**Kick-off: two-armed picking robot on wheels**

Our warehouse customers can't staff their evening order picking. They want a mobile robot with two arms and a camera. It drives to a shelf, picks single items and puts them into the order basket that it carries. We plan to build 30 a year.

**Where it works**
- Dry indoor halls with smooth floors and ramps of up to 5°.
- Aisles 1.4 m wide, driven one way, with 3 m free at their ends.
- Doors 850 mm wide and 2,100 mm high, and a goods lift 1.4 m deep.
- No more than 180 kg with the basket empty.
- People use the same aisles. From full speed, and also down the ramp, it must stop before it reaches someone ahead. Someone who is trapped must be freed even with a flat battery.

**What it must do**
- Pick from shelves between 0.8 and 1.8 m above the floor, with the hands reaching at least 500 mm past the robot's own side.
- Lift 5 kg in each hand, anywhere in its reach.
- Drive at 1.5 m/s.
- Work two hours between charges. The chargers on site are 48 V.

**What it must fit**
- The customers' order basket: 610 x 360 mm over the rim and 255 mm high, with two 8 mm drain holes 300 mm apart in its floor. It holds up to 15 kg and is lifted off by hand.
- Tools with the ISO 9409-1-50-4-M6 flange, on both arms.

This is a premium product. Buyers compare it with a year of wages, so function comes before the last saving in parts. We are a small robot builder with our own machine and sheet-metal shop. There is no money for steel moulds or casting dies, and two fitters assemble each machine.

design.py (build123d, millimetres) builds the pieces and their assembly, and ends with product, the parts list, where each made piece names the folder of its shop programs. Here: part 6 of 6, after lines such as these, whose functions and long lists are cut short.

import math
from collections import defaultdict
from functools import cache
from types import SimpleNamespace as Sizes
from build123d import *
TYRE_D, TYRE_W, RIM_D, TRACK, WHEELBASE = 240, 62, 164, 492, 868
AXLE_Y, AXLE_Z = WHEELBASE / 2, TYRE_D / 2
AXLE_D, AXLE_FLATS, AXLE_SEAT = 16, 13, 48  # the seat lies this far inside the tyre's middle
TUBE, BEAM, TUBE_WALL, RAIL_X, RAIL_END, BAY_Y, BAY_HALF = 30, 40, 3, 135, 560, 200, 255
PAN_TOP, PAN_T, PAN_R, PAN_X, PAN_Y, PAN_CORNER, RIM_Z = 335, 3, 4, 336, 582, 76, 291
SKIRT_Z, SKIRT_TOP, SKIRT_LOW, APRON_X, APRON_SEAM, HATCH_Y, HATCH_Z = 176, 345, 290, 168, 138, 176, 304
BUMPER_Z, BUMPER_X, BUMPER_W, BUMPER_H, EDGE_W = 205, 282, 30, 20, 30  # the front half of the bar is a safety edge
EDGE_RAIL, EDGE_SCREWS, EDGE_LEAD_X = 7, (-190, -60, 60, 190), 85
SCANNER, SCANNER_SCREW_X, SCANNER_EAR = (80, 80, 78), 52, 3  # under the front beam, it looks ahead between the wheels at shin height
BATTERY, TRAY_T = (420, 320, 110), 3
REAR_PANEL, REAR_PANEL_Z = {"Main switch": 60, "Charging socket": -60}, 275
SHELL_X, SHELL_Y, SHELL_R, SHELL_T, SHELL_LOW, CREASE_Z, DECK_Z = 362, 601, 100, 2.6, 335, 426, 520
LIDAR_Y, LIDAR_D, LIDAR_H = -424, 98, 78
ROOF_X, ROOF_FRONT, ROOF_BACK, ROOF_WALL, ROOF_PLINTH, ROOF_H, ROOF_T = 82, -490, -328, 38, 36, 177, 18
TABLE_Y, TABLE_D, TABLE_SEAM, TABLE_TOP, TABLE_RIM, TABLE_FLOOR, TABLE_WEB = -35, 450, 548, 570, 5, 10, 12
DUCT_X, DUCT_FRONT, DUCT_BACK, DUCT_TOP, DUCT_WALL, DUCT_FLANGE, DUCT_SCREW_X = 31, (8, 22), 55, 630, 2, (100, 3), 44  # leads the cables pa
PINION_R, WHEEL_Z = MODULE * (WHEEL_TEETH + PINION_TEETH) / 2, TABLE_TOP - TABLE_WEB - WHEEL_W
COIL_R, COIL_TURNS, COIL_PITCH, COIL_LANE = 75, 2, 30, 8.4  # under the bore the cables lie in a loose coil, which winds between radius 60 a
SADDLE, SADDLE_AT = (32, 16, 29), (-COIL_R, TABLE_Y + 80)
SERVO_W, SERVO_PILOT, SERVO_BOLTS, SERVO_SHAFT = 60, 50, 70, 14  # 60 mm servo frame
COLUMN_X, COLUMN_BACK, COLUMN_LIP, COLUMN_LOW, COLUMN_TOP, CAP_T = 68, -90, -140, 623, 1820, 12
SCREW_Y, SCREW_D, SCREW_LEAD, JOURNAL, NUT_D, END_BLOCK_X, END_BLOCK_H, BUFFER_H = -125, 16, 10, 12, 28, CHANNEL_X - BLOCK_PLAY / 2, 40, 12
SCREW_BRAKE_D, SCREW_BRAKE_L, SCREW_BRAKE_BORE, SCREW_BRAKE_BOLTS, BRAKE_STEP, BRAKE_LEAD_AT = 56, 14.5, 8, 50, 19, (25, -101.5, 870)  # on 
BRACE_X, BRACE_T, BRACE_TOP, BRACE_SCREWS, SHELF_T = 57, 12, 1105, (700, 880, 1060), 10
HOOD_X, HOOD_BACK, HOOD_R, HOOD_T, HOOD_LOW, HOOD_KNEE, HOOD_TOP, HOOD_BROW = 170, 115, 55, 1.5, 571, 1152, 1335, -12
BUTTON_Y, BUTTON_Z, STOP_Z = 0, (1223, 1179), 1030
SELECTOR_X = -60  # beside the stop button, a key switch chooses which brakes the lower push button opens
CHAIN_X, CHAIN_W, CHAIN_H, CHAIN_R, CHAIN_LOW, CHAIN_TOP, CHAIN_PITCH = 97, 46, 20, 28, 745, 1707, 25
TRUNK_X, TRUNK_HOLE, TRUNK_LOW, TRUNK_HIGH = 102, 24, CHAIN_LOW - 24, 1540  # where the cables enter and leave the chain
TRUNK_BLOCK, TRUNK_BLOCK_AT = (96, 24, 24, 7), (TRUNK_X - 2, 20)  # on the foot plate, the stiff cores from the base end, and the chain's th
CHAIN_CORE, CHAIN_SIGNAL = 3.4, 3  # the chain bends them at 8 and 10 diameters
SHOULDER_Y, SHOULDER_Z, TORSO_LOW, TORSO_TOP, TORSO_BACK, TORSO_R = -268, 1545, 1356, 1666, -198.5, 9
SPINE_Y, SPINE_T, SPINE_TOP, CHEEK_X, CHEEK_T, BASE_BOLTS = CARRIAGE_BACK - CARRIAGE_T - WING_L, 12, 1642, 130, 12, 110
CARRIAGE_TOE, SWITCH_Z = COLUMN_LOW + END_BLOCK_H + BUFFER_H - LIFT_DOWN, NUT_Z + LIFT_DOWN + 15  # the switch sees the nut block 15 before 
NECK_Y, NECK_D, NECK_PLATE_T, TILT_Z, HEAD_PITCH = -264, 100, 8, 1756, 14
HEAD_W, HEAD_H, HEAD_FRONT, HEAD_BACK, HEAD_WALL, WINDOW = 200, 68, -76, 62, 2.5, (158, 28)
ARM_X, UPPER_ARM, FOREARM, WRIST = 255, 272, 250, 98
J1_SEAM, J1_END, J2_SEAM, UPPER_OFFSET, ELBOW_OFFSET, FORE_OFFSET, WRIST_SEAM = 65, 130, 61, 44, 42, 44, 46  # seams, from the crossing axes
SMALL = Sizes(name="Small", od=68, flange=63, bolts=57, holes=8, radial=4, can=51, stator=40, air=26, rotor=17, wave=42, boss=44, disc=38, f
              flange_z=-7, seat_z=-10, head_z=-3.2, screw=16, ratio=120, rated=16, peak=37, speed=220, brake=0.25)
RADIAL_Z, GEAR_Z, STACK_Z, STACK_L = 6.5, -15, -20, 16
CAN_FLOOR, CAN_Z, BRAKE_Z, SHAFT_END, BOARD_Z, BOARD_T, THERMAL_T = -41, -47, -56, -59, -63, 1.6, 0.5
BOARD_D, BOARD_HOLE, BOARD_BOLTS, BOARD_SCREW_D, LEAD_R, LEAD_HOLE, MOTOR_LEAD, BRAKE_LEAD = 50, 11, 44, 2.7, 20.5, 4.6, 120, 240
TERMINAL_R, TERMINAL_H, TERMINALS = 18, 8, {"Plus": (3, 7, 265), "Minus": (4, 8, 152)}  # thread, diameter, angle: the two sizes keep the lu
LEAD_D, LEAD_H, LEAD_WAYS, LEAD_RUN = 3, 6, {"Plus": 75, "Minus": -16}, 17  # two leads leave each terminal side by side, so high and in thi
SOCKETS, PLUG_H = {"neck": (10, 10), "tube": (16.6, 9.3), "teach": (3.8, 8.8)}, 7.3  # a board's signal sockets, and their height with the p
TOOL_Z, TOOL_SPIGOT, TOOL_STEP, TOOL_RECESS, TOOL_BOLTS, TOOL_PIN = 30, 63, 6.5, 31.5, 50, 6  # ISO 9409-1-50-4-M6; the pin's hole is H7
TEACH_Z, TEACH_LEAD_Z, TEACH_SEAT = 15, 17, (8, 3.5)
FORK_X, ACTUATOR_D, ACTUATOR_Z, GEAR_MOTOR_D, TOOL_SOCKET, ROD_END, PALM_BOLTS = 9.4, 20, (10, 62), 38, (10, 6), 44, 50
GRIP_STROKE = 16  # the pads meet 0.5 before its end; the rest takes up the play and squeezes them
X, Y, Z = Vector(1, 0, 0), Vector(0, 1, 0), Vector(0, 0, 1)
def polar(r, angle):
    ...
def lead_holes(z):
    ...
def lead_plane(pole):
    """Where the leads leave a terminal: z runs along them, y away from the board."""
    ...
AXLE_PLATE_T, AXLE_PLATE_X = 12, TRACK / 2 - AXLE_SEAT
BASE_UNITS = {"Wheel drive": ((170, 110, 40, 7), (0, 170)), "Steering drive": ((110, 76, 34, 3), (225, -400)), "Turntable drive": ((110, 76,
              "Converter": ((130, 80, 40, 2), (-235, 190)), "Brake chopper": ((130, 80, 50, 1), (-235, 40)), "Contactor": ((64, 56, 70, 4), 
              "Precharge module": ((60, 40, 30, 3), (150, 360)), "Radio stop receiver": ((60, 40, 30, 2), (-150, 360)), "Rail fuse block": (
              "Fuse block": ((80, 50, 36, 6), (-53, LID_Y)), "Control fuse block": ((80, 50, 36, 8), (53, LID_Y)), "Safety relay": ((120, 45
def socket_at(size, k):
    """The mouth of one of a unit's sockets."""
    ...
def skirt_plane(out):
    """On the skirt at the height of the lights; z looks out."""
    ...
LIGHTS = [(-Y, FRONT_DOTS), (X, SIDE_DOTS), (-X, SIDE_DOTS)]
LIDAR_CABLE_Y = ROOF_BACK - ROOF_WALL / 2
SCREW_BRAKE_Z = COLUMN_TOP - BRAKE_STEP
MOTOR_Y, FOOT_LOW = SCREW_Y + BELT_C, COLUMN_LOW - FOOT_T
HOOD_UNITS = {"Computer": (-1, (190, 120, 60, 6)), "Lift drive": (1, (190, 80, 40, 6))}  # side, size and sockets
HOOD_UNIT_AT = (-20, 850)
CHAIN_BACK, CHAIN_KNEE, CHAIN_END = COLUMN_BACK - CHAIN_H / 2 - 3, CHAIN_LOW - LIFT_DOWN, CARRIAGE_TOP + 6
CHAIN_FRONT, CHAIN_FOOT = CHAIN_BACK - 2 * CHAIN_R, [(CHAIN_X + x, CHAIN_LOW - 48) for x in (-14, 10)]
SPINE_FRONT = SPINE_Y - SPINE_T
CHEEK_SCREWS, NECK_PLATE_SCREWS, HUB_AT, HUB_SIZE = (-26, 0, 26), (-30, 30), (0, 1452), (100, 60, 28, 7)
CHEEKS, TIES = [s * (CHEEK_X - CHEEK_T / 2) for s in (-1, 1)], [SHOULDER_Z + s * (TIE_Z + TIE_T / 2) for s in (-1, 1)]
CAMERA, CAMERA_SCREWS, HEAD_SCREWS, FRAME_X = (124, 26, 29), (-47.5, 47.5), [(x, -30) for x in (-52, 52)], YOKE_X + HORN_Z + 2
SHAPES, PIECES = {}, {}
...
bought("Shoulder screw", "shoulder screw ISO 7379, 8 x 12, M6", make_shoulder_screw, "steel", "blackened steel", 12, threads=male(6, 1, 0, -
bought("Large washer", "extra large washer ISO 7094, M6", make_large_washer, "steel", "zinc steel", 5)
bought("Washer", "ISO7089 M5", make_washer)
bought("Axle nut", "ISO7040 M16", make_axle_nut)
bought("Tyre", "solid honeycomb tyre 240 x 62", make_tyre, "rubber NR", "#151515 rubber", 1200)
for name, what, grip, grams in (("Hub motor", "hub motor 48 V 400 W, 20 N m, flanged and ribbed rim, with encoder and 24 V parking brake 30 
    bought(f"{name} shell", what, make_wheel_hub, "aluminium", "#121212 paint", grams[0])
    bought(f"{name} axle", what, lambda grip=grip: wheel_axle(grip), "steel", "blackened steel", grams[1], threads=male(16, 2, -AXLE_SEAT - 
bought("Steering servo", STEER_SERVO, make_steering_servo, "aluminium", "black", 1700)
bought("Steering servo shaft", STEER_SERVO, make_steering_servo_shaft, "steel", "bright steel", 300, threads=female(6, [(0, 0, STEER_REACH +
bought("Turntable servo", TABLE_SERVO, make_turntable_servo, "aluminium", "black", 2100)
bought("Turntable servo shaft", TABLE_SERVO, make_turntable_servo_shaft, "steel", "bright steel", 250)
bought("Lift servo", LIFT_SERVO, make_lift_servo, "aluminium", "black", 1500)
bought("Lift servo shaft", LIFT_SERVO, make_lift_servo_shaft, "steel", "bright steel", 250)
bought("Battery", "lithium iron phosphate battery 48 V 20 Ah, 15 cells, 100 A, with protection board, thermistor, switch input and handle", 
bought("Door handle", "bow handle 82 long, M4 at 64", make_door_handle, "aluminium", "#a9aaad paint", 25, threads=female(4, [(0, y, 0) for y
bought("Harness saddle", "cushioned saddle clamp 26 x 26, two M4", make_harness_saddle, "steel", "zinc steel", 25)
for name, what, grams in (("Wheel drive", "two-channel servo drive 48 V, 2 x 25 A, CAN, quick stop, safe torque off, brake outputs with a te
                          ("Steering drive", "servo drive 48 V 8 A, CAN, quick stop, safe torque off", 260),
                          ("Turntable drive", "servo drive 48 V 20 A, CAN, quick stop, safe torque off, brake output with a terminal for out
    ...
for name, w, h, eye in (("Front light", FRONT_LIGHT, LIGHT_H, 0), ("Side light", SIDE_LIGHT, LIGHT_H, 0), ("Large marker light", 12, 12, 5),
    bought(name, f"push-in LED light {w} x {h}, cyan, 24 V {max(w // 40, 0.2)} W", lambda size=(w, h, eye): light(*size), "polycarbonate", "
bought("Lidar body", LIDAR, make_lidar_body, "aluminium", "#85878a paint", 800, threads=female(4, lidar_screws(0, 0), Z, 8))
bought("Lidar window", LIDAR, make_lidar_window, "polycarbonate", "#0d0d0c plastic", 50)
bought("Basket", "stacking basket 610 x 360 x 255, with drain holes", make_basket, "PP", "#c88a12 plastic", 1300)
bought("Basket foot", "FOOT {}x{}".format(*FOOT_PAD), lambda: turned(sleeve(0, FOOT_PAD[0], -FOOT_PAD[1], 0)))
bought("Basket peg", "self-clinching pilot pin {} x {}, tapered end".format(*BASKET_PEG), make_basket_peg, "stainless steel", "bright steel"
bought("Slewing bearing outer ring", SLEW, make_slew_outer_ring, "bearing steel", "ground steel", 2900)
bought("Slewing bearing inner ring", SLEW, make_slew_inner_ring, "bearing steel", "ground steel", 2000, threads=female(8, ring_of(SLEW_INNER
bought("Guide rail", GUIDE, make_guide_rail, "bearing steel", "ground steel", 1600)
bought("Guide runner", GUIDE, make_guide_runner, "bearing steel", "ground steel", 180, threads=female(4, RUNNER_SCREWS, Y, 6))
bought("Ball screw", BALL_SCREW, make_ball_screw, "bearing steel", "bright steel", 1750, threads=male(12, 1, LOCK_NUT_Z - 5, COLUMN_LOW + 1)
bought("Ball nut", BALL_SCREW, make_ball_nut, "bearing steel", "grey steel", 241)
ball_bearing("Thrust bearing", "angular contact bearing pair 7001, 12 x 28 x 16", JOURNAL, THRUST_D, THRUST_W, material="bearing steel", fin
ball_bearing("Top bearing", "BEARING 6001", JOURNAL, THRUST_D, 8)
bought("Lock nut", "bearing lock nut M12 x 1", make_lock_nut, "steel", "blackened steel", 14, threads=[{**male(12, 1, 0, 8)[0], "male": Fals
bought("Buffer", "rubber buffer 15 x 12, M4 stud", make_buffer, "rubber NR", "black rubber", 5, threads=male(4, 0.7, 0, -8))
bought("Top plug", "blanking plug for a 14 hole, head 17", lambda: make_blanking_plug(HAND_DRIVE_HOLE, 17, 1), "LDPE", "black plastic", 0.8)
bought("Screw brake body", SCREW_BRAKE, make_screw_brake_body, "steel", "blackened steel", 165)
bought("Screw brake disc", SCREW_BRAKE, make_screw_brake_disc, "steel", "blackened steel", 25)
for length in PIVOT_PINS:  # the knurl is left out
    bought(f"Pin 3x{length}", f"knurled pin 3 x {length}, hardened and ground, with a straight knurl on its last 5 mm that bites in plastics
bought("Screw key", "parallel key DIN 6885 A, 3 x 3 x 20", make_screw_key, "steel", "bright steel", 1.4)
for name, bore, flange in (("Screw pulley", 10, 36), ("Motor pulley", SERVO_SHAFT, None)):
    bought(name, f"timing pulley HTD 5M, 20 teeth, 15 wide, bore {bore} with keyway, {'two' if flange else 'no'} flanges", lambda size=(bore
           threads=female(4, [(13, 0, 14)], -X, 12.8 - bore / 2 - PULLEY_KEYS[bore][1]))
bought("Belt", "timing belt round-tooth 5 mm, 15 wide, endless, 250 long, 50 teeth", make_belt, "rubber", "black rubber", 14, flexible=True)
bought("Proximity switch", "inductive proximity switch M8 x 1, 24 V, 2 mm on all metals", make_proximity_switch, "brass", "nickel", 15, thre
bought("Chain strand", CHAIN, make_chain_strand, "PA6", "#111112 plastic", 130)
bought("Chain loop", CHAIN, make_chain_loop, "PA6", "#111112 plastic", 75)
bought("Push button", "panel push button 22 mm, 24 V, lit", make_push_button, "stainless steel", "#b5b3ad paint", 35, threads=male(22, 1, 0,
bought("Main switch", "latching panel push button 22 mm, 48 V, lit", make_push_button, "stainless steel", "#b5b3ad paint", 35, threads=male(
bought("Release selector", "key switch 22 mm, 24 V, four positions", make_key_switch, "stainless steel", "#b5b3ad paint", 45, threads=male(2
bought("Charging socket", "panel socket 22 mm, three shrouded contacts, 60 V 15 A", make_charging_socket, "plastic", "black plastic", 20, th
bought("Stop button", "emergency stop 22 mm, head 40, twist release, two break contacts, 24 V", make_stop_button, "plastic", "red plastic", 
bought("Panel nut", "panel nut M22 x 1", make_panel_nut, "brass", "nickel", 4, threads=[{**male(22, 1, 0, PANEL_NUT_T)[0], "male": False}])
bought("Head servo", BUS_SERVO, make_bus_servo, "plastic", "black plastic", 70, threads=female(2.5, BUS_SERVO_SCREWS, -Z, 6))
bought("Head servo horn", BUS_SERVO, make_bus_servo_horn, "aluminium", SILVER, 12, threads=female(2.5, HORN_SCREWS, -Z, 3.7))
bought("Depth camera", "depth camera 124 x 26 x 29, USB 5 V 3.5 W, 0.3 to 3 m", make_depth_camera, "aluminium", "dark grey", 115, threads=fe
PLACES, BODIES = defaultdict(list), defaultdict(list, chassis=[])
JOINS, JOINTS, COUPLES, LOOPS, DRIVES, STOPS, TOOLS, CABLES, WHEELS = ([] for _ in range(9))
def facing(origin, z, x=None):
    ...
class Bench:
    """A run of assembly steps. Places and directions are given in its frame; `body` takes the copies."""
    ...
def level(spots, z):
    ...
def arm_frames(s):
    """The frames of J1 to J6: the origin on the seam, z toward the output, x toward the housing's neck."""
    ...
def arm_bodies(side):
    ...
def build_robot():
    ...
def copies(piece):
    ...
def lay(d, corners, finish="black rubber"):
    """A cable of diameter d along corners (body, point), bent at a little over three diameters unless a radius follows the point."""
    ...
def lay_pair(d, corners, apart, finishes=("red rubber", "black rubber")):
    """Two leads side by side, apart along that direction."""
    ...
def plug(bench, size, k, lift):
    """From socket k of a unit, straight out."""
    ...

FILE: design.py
def lay_base_cables():
    base, table = Bench("chassis"), Bench("turntable")

    def unit(name, k, z, copy=0):
        size, *places = BASE_UNITS[name]
        return plug(base.at(Pos(*places[copy], PAN_TOP)), size, k, z - PAN_TOP - socket_at(size, k)[2])

    def link(d, z, start, end, *via, finish="black rubber"):
        """From socket to socket, at the height z."""
        lay(d, unit(*start[:2], z, *start[2:]) + base.marks(*level(via, z)) + unit(*end[:2], z, *end[2:])[::-1], finish)

    def hooded(name, k, x):
        s, size = HOOD_UNITS[name]
        face = BRACE_X + BRACE_T / 2
        return plug(table.at(facing((s * face, *HOOD_UNIT_AT), X * s, Z)), size, k, x - face - socket_at(size, k)[2])

    def rising(x, lane, low, high):
        """From the height low down to the saddle, round the coil in one of its nine lanes, and up the turntable's bore and the guide's duct at x."""
        out, up = divmod(lane, 3)
        r, z, drop = COIL_R + (out - 1) * COIL_LANE, PAN_TOP + (up + 0.5) * COIL_LANE, SADDLE_AT[1] + 52 - up * COIL_LANE
        turns = [(u, TABLE_Y + v, z + k * COIL_PITCH / 4) for k in range(4 * COIL_TURNS + 1) for u, v in [polar(r * math.sqrt(2), 225 + 90 * k)]]
        top = turns[-1][2] + COIL_PITCH / 2
        bent = lambda radius, *corners: [(*mark, radius) for mark in base.marks(*corners)]
        return (base.marks((-r, drop, low), (-r, drop, z)) + bent(r, *turns[:-1]) + bent((r + x) / 2, turns[-1], (x, TABLE_Y - r, top)) + bent(38, (x, TABLE_Y + 12, top))
                + table.marks((x, TABLE_Y + 17, TABLE_TOP - 5), (x, TABLE_Y + 43, DUCT_TOP - 12), (x, TABLE_Y + 43, high)))

    main, rail, control, safety, red = "Fuse block", "Rail fuse block", "Control fuse block", "Safety relay", "red rubber"
    socket_x, socket_z = -BATTERY[0] / 2 - 14, SKIRT_Z - TUBE + 72
    for k, y, x, finish in ((0, 6, -22, red), (1, -6, -10, "black rubber")):
        lay(9, base.marks((socket_x, y, socket_z), (-260, y, socket_z), (-260, y, 280), (x, y, 280), (x, 265, 280), (x, 265, 425 + 10 * k)) + unit(main, k, 425 + 10 * k)[::-1], finish)
    inside = lambda name, y: (REAR_PANEL[name], y, REAR_PANEL_Z)
    lay(3, base.marks(inside("Main switch", PAN_Y - 36), inside("Main switch", 300), (-100, 140, 270), (-245, 16, 270), (-245, 16, socket_z), (socket_x, 16, socket_z)))
    lay(6, base.marks(inside("Charging socket", PAN_Y - 36), inside("Charging socket", 270), (REAR_PANEL["Charging socket"], 270, 447)) + unit(main, 3, 447)[::-1])
    # The motor rail
    link(9, 470, (main, 2), ("Contactor", 0), finish=red)
    link(9, 485, ("Contactor", 1), ("Contactor", 0, 1), finish=red)
    link(9, 455, ("Contactor", 1, 1), (rail, 0), finish=red)
    link(9, 412, (main, 5), (rail, 1))
    link(4, 445, ("Contactor", 3), ("Precharge module", 0), finish=red)
    link(4, 440, ("Precharge module", 1), ("Contactor", 3, 1), finish=red)
    link(9, 415, (rail, 2), ("Wheel drive", 0))
    link(7, 440, (rail, 3), ("Turntable drive", 0))
    link(6, 448, (rail, 4), ("Steering drive", 0), (225, 60))
    link(7, 503, (rail, 8), ("Brake chopper", 0))
    lay(8, unit(rail, 5, 468) + rising(18.5, 7, 468, 675) + table.marks((140, -30, 675)) + hooded("Lift drive", 0, 140)[::-1])
    for s, k in ((-1, 1), (1, 4)):
        lay(7, base.marks((s * (TRACK / 2 - AXLE_SEAT - AXLE_PLATE_T - 23), AXLE_Y, AXLE_Z), (s * 40, AXLE_Y, AXLE_Z), (s * 40, 270, 260), (s * 40, 270, 425)) + unit("Wheel drive", k, 425)[::-1])
    lay(7, base.marks((0, -AXLE_Y - SERVO_W / 2 - 12, 466), (0, -505, 466), (120, -505, 466)) + unit("Steering drive", 1, 466)[::-1])
    lay(7, base.marks(*[(x, TABLE_Y - PINION_R, z) for x, z in ((SERVO_W / 2 + 12, 369), (180, 369), (180, 425))]) + unit("Turntable drive", 1, 425)[::-1])
    lay(7, table.marks((0, MOTOR_Y + SERVO_W / 2 + 12, 744), (0, 88, 744), (150, 88, 775)) + hooded("Lift drive", 1, 150)[::-1])
    x, y, z = BRAKE_LEAD_AT
    lead = Vector(x, y - SCREW_Y).normalized() * SCREW_BRAKE_D / 2
    lay(2, table.marks((lead.X, SCREW_Y + lead.Y, SCREW_BRAKE_Z + 9), (x, y, SCREW_BRAKE_Z + 9), (x, y, z), (x - 2, -17, z), (x, -17, 1010), (133, -17, 1010)) + hooded("Lift drive", 4, 133)[::-1])
    lay(3, table.marks((0, COLUMN_BACK + 17, SWITCH_Z), (0, -17, SWITCH_Z), (0, -17, 1000), (125, -17, 1000)) + hooded("Lift drive", 5, 125)[::-1])
    # 24 V
    link(6, 462, (main, 4), ("Converter", 0))
    link(6, 432, ("Converter", 1), (control, 0))
    link(4, 460, (control, 2), (safety, 0))
    link(5, 422, (control, 6), ("Release relay", 0))
    link(3, 452, (control, 7), ("Radio stop receiver", 0))
    link(5, 432, ("Release relay", 1), (rail, 9))
    lay(6, unit(control, 1, 460) + rising(-16.5, 1, 460, 700) + table.marks((-156, -10, 700)) + hooded("Computer", 1, 156)[::-1])
    for (out, dots), k, via in zip(LIGHTS, (3, 5, 4), ([(-100, 280), (-300, 110), (-300, -380)], [(130, 290), (300, 110)], [(-120, 290), (-295, 110)])):
        face = base.at(skirt_plane(out).location)
        lay(3, unit(control, k, 450) + base.marks(*level(via, 450)) + face.marks((0, 70, -62), (0, 0, -62), (0, 0, -5)))
        for u in (s * at for at, _ in dots for s in (-1, 1)):
            lay_pair(1.2, face.marks((u, 0, -5), (u, 0, -12), (0, 0, -12), (0, 0, -5)), Z)
    # The stop circuit
    link(4, 466, (safety, 2), ("Radio stop receiver", 1))
    link(4, 472, (safety, 3), ("Contactor", 2))
    link(4, 478, (safety, 4), ("Contactor", 2, 1))
    link(4, 484, (safety, 5), ("Precharge module", 2))
    link(4, 490, (safety, 6), ("Wheel drive", 3))
    link(5, 462, (safety, 7), ("Release relay", 2))
    link(4, 496, ("Release relay", 3), ("Wheel drive", 6))
    link(4, 502, ("Release relay", 4), ("Turntable drive", 4))
    edge = [(EDGE_LEAD_X, -RAIL_END - BUMPER_W, BUMPER_Z), (EDGE_LEAD_X, -360, BUMPER_Z), (45, -285, BUMPER_Z), (45, -285, 508), (100, -200, 508), (100, 100, 508)]
    scanner = [(20, SCANNER[1] / 2 - AXLE_Y, 190), (20, -340, 190), (37, -285, 190), (37, -285, 502), (92, -200, 502), (92, 100, 502)]
    for d, k, way in ((4, 10, edge), (5, 9, scanner)):
        lay(d, base.marks(*way) + unit(safety, k, way[-1][2])[::-1])
    lay(3.5, unit(safety, 8, 508) + rising(24.5, 6, 508, 664) + table.marks((60, -12, 672)) + trunk_socket(4, 672)[::-1])
    lay(3, trunk_socket(3, 735) + table.marks((TRUNK_X, 65, 735), (-148, 65, 715), (-148, 65, 893)) + hooded("Computer", 4, 148)[::-1])
    lay(3, table.marks(*level([(SELECTOR_X, HOOD_BACK - 36), (SELECTOR_X, 58), (-32, 58), (-32, 80), (-10.5, 80)], STOP_Z)))
    lay(6, unit(safety, 1, 496) + rising(-10, 0, 496, STOP_Z) + table.marks((0, 40, STOP_Z), (0, HOOD_BACK - 48, STOP_Z)))
    for k, z in enumerate(BUTTON_Z):
        x, y = 30 + 8 * k, 75 + 8 * k
        lay(3, table.marks((HOOD_X - 36, BUTTON_Y, z), (x, BUTTON_Y, z), (x, y, 1140), (x, y, STOP_Z), (10.5, y, STOP_Z)))
    # CAN, with quick stop and both channels of safe torque off between the drives; and the lidar
    link(5, 410, ("Wheel drive", 5), ("Turntable drive", 3))
    link(5, 420, ("Turntable drive", 2), ("Steering drive", 2))
    lay(5, unit("Wheel drive", 2, 452) + rising(-4, 4, 452, 686) + table.marks((158, -10, 686)) + hooded("Lift drive", 2, 158)[::-1])
    lay(4, hooded("Lift drive", 3, 142) + table.marks((142, 60, 850), (-163, 60, 850)) + hooded("Computer", 2, 163)[::-1])
    lidar_z = DECK_Z + ROOF_PLINTH + 11
    lay(5, base.marks((0, LIDAR_Y + LIDAR_D / 2, lidar_z), (0, LIDAR_CABLE_Y, lidar_z), (0, LIDAR_CABLE_Y, 495), (-70, -250, 495)) + rising(-22.5, 2, 495, 680) + table.marks((-148, 0, 680)) + hooded("Computer", 0, 148)[::-1])
    for k, (x, lane, z, finish) in enumerate(((2.5, 3, 708, red), (10, 8, 699, "black rubber"))):
        lay(7, unit(rail, 6 + k, 478 + 9 * k) + rising(x, lane, 478 + 9 * k, z) + table.marks((x, 90 - 8 * k, z), (TRUNK_X, 90 - 8 * k, z)) + trunk_socket(6 - k, z)[::-1], finish)
    return [hooded("Computer", k, 155) + table.marks((-155, y, z), (TRUNK_X + x, y, z), (TRUNK_X + x, y, TRUNK_LOW)) for k, x, y, z in ((3, 0, 75, 864), (5, 4, 80, 923))]


def trunk_socket(k, z, beside=0):
    """From a socket of the trunk's terminal block, up to the height z."""
    on_plate = Bench("turntable", facing((TRUNK_BLOCK_AT[0] + beside, TRUNK_BLOCK_AT[1], COLUMN_LOW), Z, Y))
    return plug(on_plate, TRUNK_BLOCK, k, z - COLUMN_LOW - socket_at(TRUNK_BLOCK, k)[2])


def lay_trunk(data):
    """Through the chain to the torso's hub: three cores for each pole, and outside them the stop line, CAN and USB. Then on to the head."""
    table, torso = Bench("turntable"), Bench("carriage")
    hub = lambda k, y, beside=0: plug(torso.at(facing((HUB_AT[0] + beside, SPINE_FRONT, HUB_AT[1]), -Y, X)), HUB_SIZE, k, SPINE_FRONT - socket_at(HUB_SIZE, k)[2] - y)
    pitch, turn = CHAIN_CORE + 0.1, -284

    def through_chain(d, start, lane, out, k, beside, finish="black rubber"):
        x, low, crown, high = TRUNK_X + lane, start[-1][1].Z, CHAIN_TOP + CHAIN_R + out, TRUNK_HIGH + out
        loop = [(*mark, CHAIN_R + out) for mark in torso.marks((x, CHAIN_BACK + out, crown), (x, CHAIN_FRONT - out, crown))]
        lay(d, start + table.marks((x, -50, low), (x, CHAIN_BACK + out, low)) + loop
            + torso.marks((x, CHAIN_FRONT - out, high), (x, SPINE_FRONT - 18, high), (socket_at(HUB_SIZE, k)[0] + beside, turn, TIES[0] + 15)) + hub(k, turn, beside)[::-1], finish)

    for pole, finish in enumerate(("red rubber", "black rubber")):
        for beside in (-pitch, 0, pitch):
            through_chain(CHAIN_CORE, trunk_socket(pole, TRUNK_LOW - pitch, beside), (3 * pole - 1.5) * pitch + beside, 0, 4 + pole, beside, finish)
    for start, lane in zip((trunk_socket(2, TRUNK_LOW), *data), (-4, 0, 4)):
        through_chain(CHAIN_SIGNAL, start, lane, pitch, 3, lane * 0.8)
    neck, head = Bench("neck", Pos(0, NECK_Y, 0)), Bench("head", Pos(0, NECK_Y, TILT_Z) * Rot(HEAD_PITCH, 0, 0))
    fixed = neck.at(body="carriage")
    lay(3, hub(1, -280) + fixed.marks((0, -16, 1580), (0, -16, SPINE_TOP - 34)))
    lay(2.5, fixed.marks((-2, 5, SPINE_TOP - 34), (-2, 5, 1597), (-2, 22, 1597), (-2, 22, 1662)) + neck.marks((-2, 5, 1674), (-2, 5, TILT_Z - 35.25)))
    lay(3, hub(2, -262) + fixed.marks((2, 22, 1570), (2, 22, 1662)) + neck.marks((2, 7, 1674), (2, 7, 1700), (2, 18, 1714), (2, 18, TILT_Z + 17)) + head.marks((0, -16, 19), (0, -28, 6), (0, HEAD_FRONT + 9 + CAMERA[1], 6)))
    return hub


def lay_arm_cables(s, side, start):
    """The bus runs from board to board, through each joint's cable tube: two power leads, the CAN pair and the stop pair. J1 and J2 take it in by the tube, the others pass it on by the tube."""
    frames, bodies, rear = arm_frames(s), arm_bodies(side), BOARD_Z - BOARD_T
    housings = [Bench(bodies[k + 1 if k < 2 else k], frames[k]) for k in range(6)]
    outputs = [Bench(bodies[k if k < 2 else k + 1], frames[k]) for k in range(6)]
    past_board = [[(19, LEAD_H), (38, 0.4), (58, 0.4)], *2 * [[(23, LEAD_H), (50, -21.6), (75, -21.6)]], *3 * [[(28.7, LEAD_H), (28.7, -18.6), (44, -18.6)]]]  # out from the axis, and behind the board
    over_plug, lane = rear - PLUG_H - 3.2, 2.65

    for pole, y, finish in (("Plus", -lane, "red rubber"), ("Minus", lane, "black rubber"), (None, 0, None)):
        if pole:
            plane, beside, post = lead_plane(pole), math.copysign(LEAD_D / 2, y), TERMINALS[pole][1] / 2 - 0.3
            to_tube = [plane.from_local_coords((beside, 0, run)) for run in (post, LEAD_RUN)]
            lug = plane.from_local_coords((-beside, 0, post))
            to_neck = [lug, lug + plane.z_dir * ((y - lug.Y) / plane.z_dir.Y)]
        else:
            to_tube = [(*SOCKETS["tube"], rear), (*SOCKETS["tube"], over_plug), (*polar(2.3, 205), over_plug)]
            to_neck = [(*SOCKETS["neck"], rear), (*SOCKETS["neck"], over_plug), (12, 0, over_plug)]
        in_tube = tuple(to_tube[-1])[:2]
        by_tube = lambda k: housings[k].marks(*to_tube, (*in_tube, -45))
        by_neck = lambda k: housings[k].marks(*to_neck, *[(x, y, rear - behind) for x, behind in past_board[k]])
        root = housings[3].marks((FOREARM, y, -WRIST_SEAM))
        tool = outputs[5].marks((*in_tube, TOOL_Z + ACTUATOR_Z[0] - TOOL_SOCKET[1]))
        for k, way in enumerate((start(y) + outputs[0].marks((0, s * y, 120), (0, s * y, 20)) + by_tube(0)[::-1], by_neck(0) + by_tube(1)[::-1], by_neck(1) + by_neck(2)[::-1],
                                 by_tube(2) + root + by_neck(3)[::-1], by_tube(3) + by_neck(4)[::-1], by_tube(4) + by_neck(5)[::-1], by_tube(5) + tool)):
            lay(LEAD_D, way, finish) if pole else lay_pair(1.2, way, X if k > 1 else (Y + Z).normalized(), ("yellow rubber", "green rubber"))  # each twisted pair as one lead
    for k, housing in enumerate(housings):
        turns, out = STACK_Z - STACK_L - 4, LEAD_R + 0.7
        phases = housing.at(Rot(0, 0, MOTOR_LEAD))  # the leads of winding and brake pass can and shield in glass-fibre sleeves
        for d, u, v, rise in (*((1.2, out, v, 1.8) for v in (-1.25, 0, 1.25)), (0.7, out + 1, 0, 2.9)):  # three phases, and the thermistor's pair
            lay(d, phases.marks(*([(out + 1.6 - d / 2, v, turns)] if k < 3 else [(SMALL.stator / 2 - 2.6, v, turns + rise), (u, v, turns + rise)]), (u - 0.4 * (k < 3), v, BOARD_Z)))
        lay(2, housing.marks(lead_holes(BRAKE_Z)[1], lead_holes(BOARD_Z)[1]))
    teach = [(0, 0, over_plug - 2), (*SOCKETS["teach"], over_plug - 2), (*SOCKETS["teach"], rear)]
    lay_pair(1, outputs[5].marks((0, 3.3 - SMALL.od / 2, TEACH_LEAD_Z), (0, 0, TEACH_LEAD_Z)) + housings[5].marks(*teach), X)


def lay_cables():
    hub = lay_trunk(lay_base_cables())
    for s, side, k in ((1, "left", 6), (-1, "right", 0)):
        socket = hub(k, SHOULDER_Y)
        corners = [*socket, ("carriage", Vector(socket[1][1].X, SHOULDER_Y, SHOULDER_Z))]
        lay_arm_cables(s, side, lambda lane: [(body, at + Vector(-s * lane, 0, lane if at.Z == SHOULDER_Z else 0)) for body, at in corners])


def both_arms(*angles, grip=0):
    """The left arm's angles, mirrored for the right one."""
    return {f"{side} {name}": value for side, s in (("left", 1), ("right", -1)) for name, value in (*((f"J{k + 1}", s * a) for k, a in enumerate(angles)), ("grip", grip))}


if __name__ == "__main__":
    order = build_robot()
    assembly = Compound(children=[
        *copies("Top rail"),  # Top rail
        *copies("Low rail"),  # Low rail
        *copies("End post"),  # End post
        *copies("Bay post"),  # Bay post
        *copies("Bay beam"),  # Bay beam
        *copies("Front beam"),  # Front beam
        *copies("Rear beam"),  # Rear beam
        *copies("Bumper"),  # Bumper
        *copies("Kingpin boss"),  # Kingpin boss
        *copies("Axle plate"),  # Axle plate
        *copies("Steering plate"),  # Steering plate
        *copies("Crush sleeve"),  # Crush sleeve
        *copies("Steering arm"),  # Steering arm
        *copies("Pitman arm"),  # Pitman arm
        *copies("Knuckle"),  # Knuckle
        *copies("Gear wheel"),  # Gear wheel
        *copies("Pinion"),  # Pinion
        *copies("Chassis pan"),  # Chassis pan
        *copies("Battery tray"),  # Battery tray
        *copies("Battery door"),  # Battery door
        *copies("Left hood side"),  # Left hood side
        *copies("Right hood side"),  # Right hood side
        *copies("Hood back"),  # Hood back
        *copies("Base shell"),  # Base shell
        *copies("Torso front"),  # Torso front
        *copies("Torso back"),  # Torso back
        *copies("Deck pad"),  # Deck pad
        *copies("Hatch lid"),  # Hatch lid
        *copies("Battery guide"),  # Battery guide
        *copies("Hatch gasket"),  # Hatch gasket
        *copies("Deck seal"),  # Deck seal
        *copies("Cable guide"),  # Cable guide
        *copies("Upper chest rib"),  # Upper chest rib
        *copies("Lower chest rib"),  # Lower chest rib
        *copies("Lead retainer"),  # Lead retainer
        *copies("Lidar roof"),  # Lidar roof
        *copies("Foot cover"),  # Foot cover
        *copies("Neck"),  # Neck
        *copies("Head shell"),  # Head shell
        *copies("Head frame"),  # Head frame
        *copies("Shoulder cap"),  # Shoulder cap
        *copies("Upper arm cap"),  # Upper arm cap
        *copies("Elbow cap"),  # Elbow cap
        *copies("Wrist cap"),  # Wrist cap
        *copies("Wrist cheek"),  # Wrist cheek
        *copies("Gripper palm"),  # Gripper palm
        *copies("Outer finger link"),  # Outer finger link
        *copies("Inner finger link"),  # Inner finger link
        *copies("Finger tip"),  # Finger tip
        *copies("Link spacer"),  # Link spacer
        *copies("Finger jaw"),  # Finger jaw
        *copies("Upper torso post"),  # Upper torso post
        *copies("Lower torso post"),  # Lower torso post
        *copies("Shell post"),  # Shell post
        *copies("Pillar"),  # Pillar
        *copies("Nut block"),  # Nut block
        *copies("Foot plate"),  # Foot plate
        *copies("Motor plate"),  # Motor plate
        *copies("Riser"),  # Riser
        *copies("Brace"),  # Brace
        *copies("Shelf"),  # Shelf
        *copies("Spine plate"),  # Spine plate
        *copies("Shoulder cheek"),  # Shoulder cheek
        *copies("Neck plate"),  # Neck plate
        *copies("Shoulder tie"),  # Shoulder tie
        *copies("Hood lug"),  # Hood lug
        *copies("Large motor can"),  # Large motor can
        *copies("Small motor can"),  # Small motor can
        *copies("Large hub"),  # Large hub
        *copies("Small hub"),  # Small hub
        *copies("Cable tube"),  # Cable tube

        *copies("Gripper coupling"),  # Gripper coupling
        *copies("Crosshead"),  # Crosshead
        *copies("Large rotor shaft"),  # Large rotor shaft
        *copies("Small rotor shaft"),  # Small rotor shaft
        *copies("Lower ring"),  # Lower ring
        *copies("Upper ring"),  # Upper ring
        *copies("Top cap"),  # Top cap
        *copies("End block"),  # End block
        *copies("Top block"),  # Top block
        *copies("Carriage"),  # Carriage
        *copies("Wing"),  # Wing
        *copies("Gripper collar"),  # Gripper collar
        *copies("Upper arm tube"),  # Upper arm tube
        *copies("Forearm tube"),  # Forearm tube
        *copies("Forearm cone"),  # Forearm cone
        *copies("Arm base"),  # Arm base
        *copies("Tool flange"),  # Tool flange
        *copies("Shoulder housing"),  # Shoulder housing
        *copies("Upper arm housing"),  # Upper arm housing
        *copies("Elbow housing"),  # Elbow housing
        *copies("Forearm root"),  # Forearm root
        *copies("Wrist housing"),  # Wrist housing
        *copies("Column"),  # Column
        *copies("Column cover"),  # Column cover
        *copies("Backbone"),  # Backbone
        *copies("Encoder shield"),  # Encoder shield
        *copies("Thermal pad"),  # Thermal pad
        *copies("Joint band"),  # Joint band
        *copies("Tube band"),  # Tube band
        *copies("Finger pad"),  # Finger pad
        *copies("Head window"),  # Head window
        *copies("Driver board"),  # Driver board
        *copies("Large reducer housing"),  # Large reducer housing
        *copies("Large reducer output"),  # Large reducer output
        *copies("Large wave generator"),  # Large wave generator
        *copies("Large reducer seal"),  # Large reducer seal
        *copies("Large stator"),  # Large stator
        *copies("Large winding"),  # Large winding
        *copies("Large rotor"),  # Large rotor
        *copies("Small reducer housing"),  # Small reducer housing
        *copies("Small reducer output"),  # Small reducer output
        *copies("Small wave generator"),  # Small wave generator
        *copies("Small reducer seal"),  # Small reducer seal
        *copies("Small stator"),  # Small stator
        *copies("Small winding"),  # Small winding
        *copies("Small rotor"),  # Small rotor
        *copies("Rotor bearing inner ring"),  # Rotor bearing inner ring
        *copies("Rotor bearing outer ring"),  # Rotor bearing outer ring
        *copies("Brake body"),  # Brake body
        *copies("Brake disc"),  # Brake disc
        *copies("Wrist brake body"),  # Wrist brake body
        *copies("Wrist brake disc"),  # Wrist brake disc
        *copies("Motor encoder ring"),  # Motor encoder ring
        *copies("Output encoder ring"),  # Output encoder ring
        *copies("Tube liner"),  # Tube liner
        *copies("Plus terminal"),  # Plus terminal
        *copies("Minus terminal"),  # Minus terminal
        *copies("Teach button"),  # Teach button
        *copies("Gripper actuator case"),  # Gripper actuator case
        *copies("Gripper actuator rod"),  # Gripper actuator rod
        *copies("Collar plug"),  # Collar plug
        *copies("Insert M3"),  # Insert M3
        *copies("Insert M4"),  # Insert M4
        *copies("Clinch nut M4"),  # Clinch nut M4
        *copies("Clinch nut M5"),  # Clinch nut M5
        *copies("Rivet nut"),  # Rivet nut
        *copies("Bumper plug"),  # Bumper plug
        *copies("Safety edge rail"),  # Safety edge rail
        *copies("Safety edge"),  # Safety edge
        *copies("Cable bush"),  # Cable bush
        *copies("Safety scanner"),  # Safety scanner
        *copies("Kingpin bush"),  # Kingpin bush
        *copies("Tie rod"),  # Tie rod
        *copies("Shoulder screw"),  # Shoulder screw
        *copies("Large washer"),  # Large washer
        *copies("Washer"),  # Washer
        *copies("Axle nut"),  # Axle nut
        *copies("Tyre"),  # Tyre
        *copies("Hub motor shell"),  # Hub motor shell
        *copies("Hub motor axle"),  # Hub motor axle
        *copies("Front hub shell"),  # Front hub shell
        *copies("Front hub axle"),  # Front hub axle
        *copies("Steering servo"),  # Steering servo
        *copies("Steering servo shaft"),  # Steering servo shaft
        *copies("Turntable servo"),  # Turntable servo
        *copies("Turntable servo shaft"),  # Turntable servo shaft
        *copies("Lift servo"),  # Lift servo
        *copies("Lift servo shaft"),  # Lift servo shaft
        *copies("Battery"),  # Battery
        *copies("Door handle"),  # Door handle
        *copies("Harness saddle"),  # Harness saddle
        *copies("Wheel drive"),  # Wheel drive
        *copies("Steering drive"),  # Steering drive
        *copies("Turntable drive"),  # Turntable drive
        *copies("Converter"),  # Converter
        *copies("Brake chopper"),  # Brake chopper
        *copies("Contactor"),  # Contactor
        *copies("Precharge module"),  # Precharge module
        *copies("Radio stop receiver"),  # Radio stop receiver
        *copies("Safety relay"),  # Safety relay
        *copies("Release relay"),  # Release relay
        *copies("Fuse block"),  # Fuse block
        *copies("Rail fuse block"),  # Rail fuse block
        *copies("Control fuse block"),  # Control fuse block
        *copies("Computer"),  # Computer
        *copies("Lift drive"),  # Lift drive
        *copies("Trunk terminal block"),  # Trunk terminal block
        *copies("Torso hub"),  # Torso hub
        *copies("Front light"),  # Front light
        *copies("Side light"),  # Side light
        *copies("Large marker light"),  # Large marker light
        *copies("Small marker light"),  # Small marker light
        *copies("Lidar body"),  # Lidar body
        *copies("Lidar window"),  # Lidar window
        *copies("Basket"),  # Basket
        *copies("Basket foot"),  # Basket foot
        *copies("Basket peg"),  # Basket peg
        *copies("Slewing bearing outer ring"),  # Slewing bearing outer ring
        *copies("Slewing bearing inner ring"),  # Slewing bearing inner ring
        *copies("Guide rail"),  # Guide rail
        *copies("Guide runner"),  # Guide runner
        *copies("Ball screw"),  # Ball screw
        *copies("Ball nut"),  # Ball nut
        *copies("Thrust bearing inner ring"),  # Thrust bearing inner ring
        *copies("Thrust bearing outer ring"),  # Thrust bearing outer ring
        *copies("Top bearing inner ring"),  # Top bearing inner ring
        *copies("Top bearing outer ring"),  # Top bearing outer ring
        *copies("Lock nut"),  # Lock nut
        *copies("Buffer"),  # Buffer
        *copies("Top plug"),  # Top plug
        *copies("Screw brake body"),  # Screw brake body
        *copies("Screw brake disc"),  # Screw brake disc
        *copies("Pin 3x32"),  # Pin 3x32
        *copies("Pin 3x36"),  # Pin 3x36
        *copies("Screw key"),  # Screw key
        *copies("Screw pulley"),  # Screw pulley
        *copies("Motor pulley"),  # Motor pulley
        *copies("Belt"),  # Belt
        *copies("Proximity switch"),  # Proximity switch
        *copies("Chain strand"),  # Chain strand
        *copies("Chain loop"),  # Chain loop
        *copies("Push button"),  # Push button
        *copies("Main switch"),  # Main switch
        *copies("Release selector"),  # Release selector
        *copies("Charging socket"),  # Charging socket
        *copies("Stop button"),  # Stop button
        *copies("Panel nut"),  # Panel nut
        *copies("Head servo"),  # Head servo
        *copies("Head servo horn"),  # Head servo horn
        *copies("Depth camera"),  # Depth camera
        *copies("Cap screw M6x12"),  # Cap screw M6x12
        *copies("Cap screw M5x12"),  # Cap screw M5x12
        *copies("Button screw M5x16"),  # Button screw M5x16
        *copies("Cap screw M6x16"),  # Cap screw M6x16
        *copies("Cap screw M8x55"),  # Cap screw M8x55
        *copies("Button screw M5x12"),  # Button screw M5x12
        *copies("Button screw M5x10"),  # Button screw M5x10
        *copies("Button screw M4x8"),  # Button screw M4x8
        *copies("Countersunk screw M5x16"),  # Countersunk screw M5x16
        *copies("Cap screw M4x12"),  # Cap screw M4x12
        *copies("Button screw M4x12"),  # Button screw M4x12
        *copies("Button screw M5x20"),  # Button screw M5x20
        *copies("Set screw M5x6"),  # Set screw M5x6
        *copies("Cap screw M5x18"),  # Cap screw M5x18
        *copies("Cap screw M8x25"),  # Cap screw M8x25
        *copies("Cap screw M6x25"),  # Cap screw M6x25
        *copies("Countersunk screw M8x30"),  # Countersunk screw M8x30
        *copies("Button screw M4x10"),  # Button screw M4x10
        *copies("Cap screw M6x30"),  # Cap screw M6x30
        *copies("Cap screw M4x16"),  # Cap screw M4x16
        *copies("Cap screw M5x20"),  # Cap screw M5x20
        *copies("Cap screw M3x20"),  # Cap screw M3x20
        *copies("Cap screw M4x20"),  # Cap screw M4x20
        *copies("Cap screw M5x25"),  # Cap screw M5x25
        *copies("Countersunk screw M5x25"),  # Countersunk screw M5x25
        *copies("Countersunk screw M6x25"),  # Countersunk screw M6x25
        *copies("Set screw M4x4"),  # Set screw M4x4
        *copies("Set screw M4x6"),  # Set screw M4x6
        *copies("Cap screw M5x16"),  # Cap screw M5x16
        *copies("Countersunk screw M3x10"),  # Countersunk screw M3x10
        *copies("Countersunk screw M8x65"),  # Countersunk screw M8x65
        *copies("Cap screw M4x10"),  # Cap screw M4x10
        *copies("Cap screw M2.5x12"),  # Cap screw M2.5x12
        *copies("Cap screw M6x65"),  # Cap screw M6x65
        *copies("Cap screw M2.5x16"),  # Cap screw M2.5x16
        *copies("Cap screw M2.5x8"),  # Cap screw M2.5x8
        *copies("Cap screw M4x8"),  # Cap screw M4x8
        *copies("Cap screw M2.5x22"),  # Cap screw M2.5x22
        *copies("Diamond pin 3x12"),  # Diamond pin 3x12
        *copies("Cap screw M3x16"),  # Cap screw M3x16
        *copies("Diamond pin 4x10"),  # Diamond pin 4x10
        *copies("Countersunk screw M4x10"),  # Countersunk screw M4x10
        *copies("Countersunk screw M3x8"),  # Countersunk screw M3x8
        *copies("Diamond pin 3x8"),  # Diamond pin 3x8
        *copies("Countersunk screw M3x12"),  # Countersunk screw M3x12
        *copies("Cap screw M3x12"),  # Cap screw M3x12
        *copies("Pin 6x12"),  # Pin 6x12
        *copies("Cap screw M3x14"),  # Cap screw M3x14
        *copies("Pin 4x18"),  # Pin 4x18
        *copies("Cap screw M3x30"),  # Cap screw M3x30
        *copies("Pin 3x18"),  # Pin 3x18
        *copies("Cap screw M3x10"),  # Cap screw M3x10
        *copies("Button screw M4x25"),  # Button screw M4x25
        *copies("Cap screw M5x35"),  # Cap screw M5x35
        *copies("Cap screw M6x35"),  # Cap screw M6x35
        *copies("Cap screw M2.5x25"),  # Cap screw M2.5x25
    ])
    shut = round(GRIP_STROKE * 0.7, 1)
    product = {
        "name": "Dual-arm wheeled mobile manipulator", "yearly": 30,
        "pieces": PIECES, "bodies": dict(BODIES), "joins": JOINS, "joints": JOINTS, "stops": STOPS, "loops": LOOPS, "couples": COUPLES,
        "rolls": {"along": [0, -1, 0], "wheels": WHEELS},
        "drives": DRIVES, "tools": TOOLS, "order": order,
        # 48 V, 100 A main fuse, 16 mm2: battery to fuse block. The main switch works the battery's own cut-off. Branches: charging socket (15 A), converter (10 A), and the motor rail.
        # Motor rail 48 V, 100 A, 16 mm2: through two contactors in series to the rail fuse block; the precharge module bridges the second until the rail is up. All motors at their ratings draw 78 A.
        #   Its branches: wheel drive (50 A, 6 mm2), turntable drive (20 A, 2.5 mm2), steering drive (10 A, 1.5 mm2), lift drive (30 A, 4 mm2), brake chopper (40 A, 4 mm2), torso hub (50 A, 10 mm2).
        #   The chopper lies behind the contactors, and keeps the rail under 57 V when they are open or the battery is full (54.8 V).
        #   In the cable chain the hub's supply is three chain-rated cores of 2.5 mm2 a pole; the stop line, CAN and USB each have a thin cable of their own.
        # Each arm, from the hub: 25 A fuse, two 2.5 mm2 leads of 0.05 strands, from board to board by ring lugs stacked on screw terminals, so that no board carries another's current; last, the gripper's socket.
        #   They lie loose in each joint's liner, with 5 mm of slack, and wind round each other as it turns; the retainers' jaws hold both their ends.
        #   Beside them run two twisted pairs: CAN, terminated in the hub and in the gripper's actuator, and the two channels of the stop line (24 V, 1 mA).
        #   Each board feeds its winding and its brake, and reads both encoder rings and the thermistors of winding and bridge.
        # Each hub motor and servo has one hybrid cable from its drive, with phases, brake and encoder. The lift drive also feeds the brake on the ball screw and reads the lift's switch.
        # 24 V, 15 A: converter to control fuse block, and from it to the computer (5 A), each of the three groups of lights (1 A), safety relay with scanner and edge (2 A), radio stop receiver (1 A) and release relay (5 A).
        # The computer feeds the lidar (24 V and Ethernet), and sends CAN and USB up to the hub. Its other CAN line runs through lift, wheel, turntable and steering drive, terminated at both ends.
        # 12 V, 3 A: hub to the pan servo and on to the tilt servo. 5 V: hub to the camera by USB. Each teach button goes to the board of J6.
        # Stop: the stop button, the radio stop, the bumper's edge or, while driving, the scanner's field (2.8 m ahead of the bumper at full speed, enough for a stop down a 5 degree ramp) opens the safety relay.
        #   At once it opens the stop line to all twelve joint boards, the four drives and the computer, and each axis brakes by its motor.
        #   After 0.2 s each joint board's own gates cut its torque and close its brake, whatever its program does, and lift and turntable lose their torque and brake.
        #   After 1.2 s wheels and steering lose theirs, the wheels' brakes close and both contactors drop. On the level the base stands by then; down a ramp the brakes end the stop.
        #   The relay closes again only on the upper push button, and only if both mirror contacts say that the contactors are open.
        # Freeing someone: while stopped, the key switch chooses one of three, for as long as the lower push button is held. The release relay has its own buffer, so a flat battery is no hindrance.
        #   Wheels, or turntable: 24 V go straight to those brakes' coils; no drive need run.
        #   Arms: 24 V go to the rail and to channel A of the stop line. Channel B keeps every bridge's upper half off, so no motor can drive, and the lower halves short the windings.
        #     Taps on the teach button choose one joint; holding it opens that brake alone. The short holds even a loaded shoulder under 13 degrees a second, and the brake closes again if the joint sinks 1 degree.
        #   The lift's brakes are never opened: a 6 mm socket on the screw's top winds it through them, 10 mm a turn.
        # The computer works out the centre of mass from the pose and the load that the joints feel, and refuses a pose that would tip on less than 10 degrees.
        #   Turned sideways, that allows 5 kg a hand with the arms drawn in (12 degrees), and 1.5 kg a hand at full height and reach.
        #   Lift and arms stop when they feel 100 N more than their load, or the inertial unit a tilt of 1 degree.
        #   The base goes 0.3 m/s unless it drives ahead, the turntable faces forward or back and the arms are drawn in. The tools go 1 m/s at most.
        #   An arm holds 5 kg within 0.6 m of its shoulder and 4 kg at full reach without a limit of time (63 N m), and 5 kg at full reach (70 N m) until the winding's thermistor calls it in.
        # Cables are drawn taut, without their plugs, clips and twist and the slack that neck and joints take up
        "cables": CABLES,
        "carries": [{"on": ["Basket-1"], "newtons": 150}],  # the basket lifts off its pegs
        "show": [{"move": {"roll": 300, "steering": 14, "head pan": 15}, "seconds": 1},
                 {"move": {"roll": 450, "steering": 0, "head pan": 0, "head tilt": 12, "lift": -280, **both_arms(65, -25, 45, -70, -65, 0)}, "seconds": 1.6},
                 {"move": both_arms(65, -25, 45, -70, -65, 0, grip=shut), "seconds": 1.4},
                 {"move": {"lift": 0, "turntable": 180, **both_arms(15, -20, 50, -60, -105, 90, grip=shut)}, "seconds": 3},
                 {"move": {"lift": -100}, "seconds": 0.6},
                 {"move": both_arms(15, -20, 50, -60, -105, 90), "seconds": 1.4},
                 {"move": {"lift": 0}, "seconds": 0.6},
                 {"move": {"turntable": 0, "head tilt": 0, **both_arms(0, 0, 0, 0, 0, 0)}, "seconds": 3}],
        "spec": {"size": [724, 1242, 1833], "grams": 145000, "volts": 48,
                 "mates": [["Tool flange-1", "PCD 50"], ["Tool flange-2", "PCD 50"]]},
    }
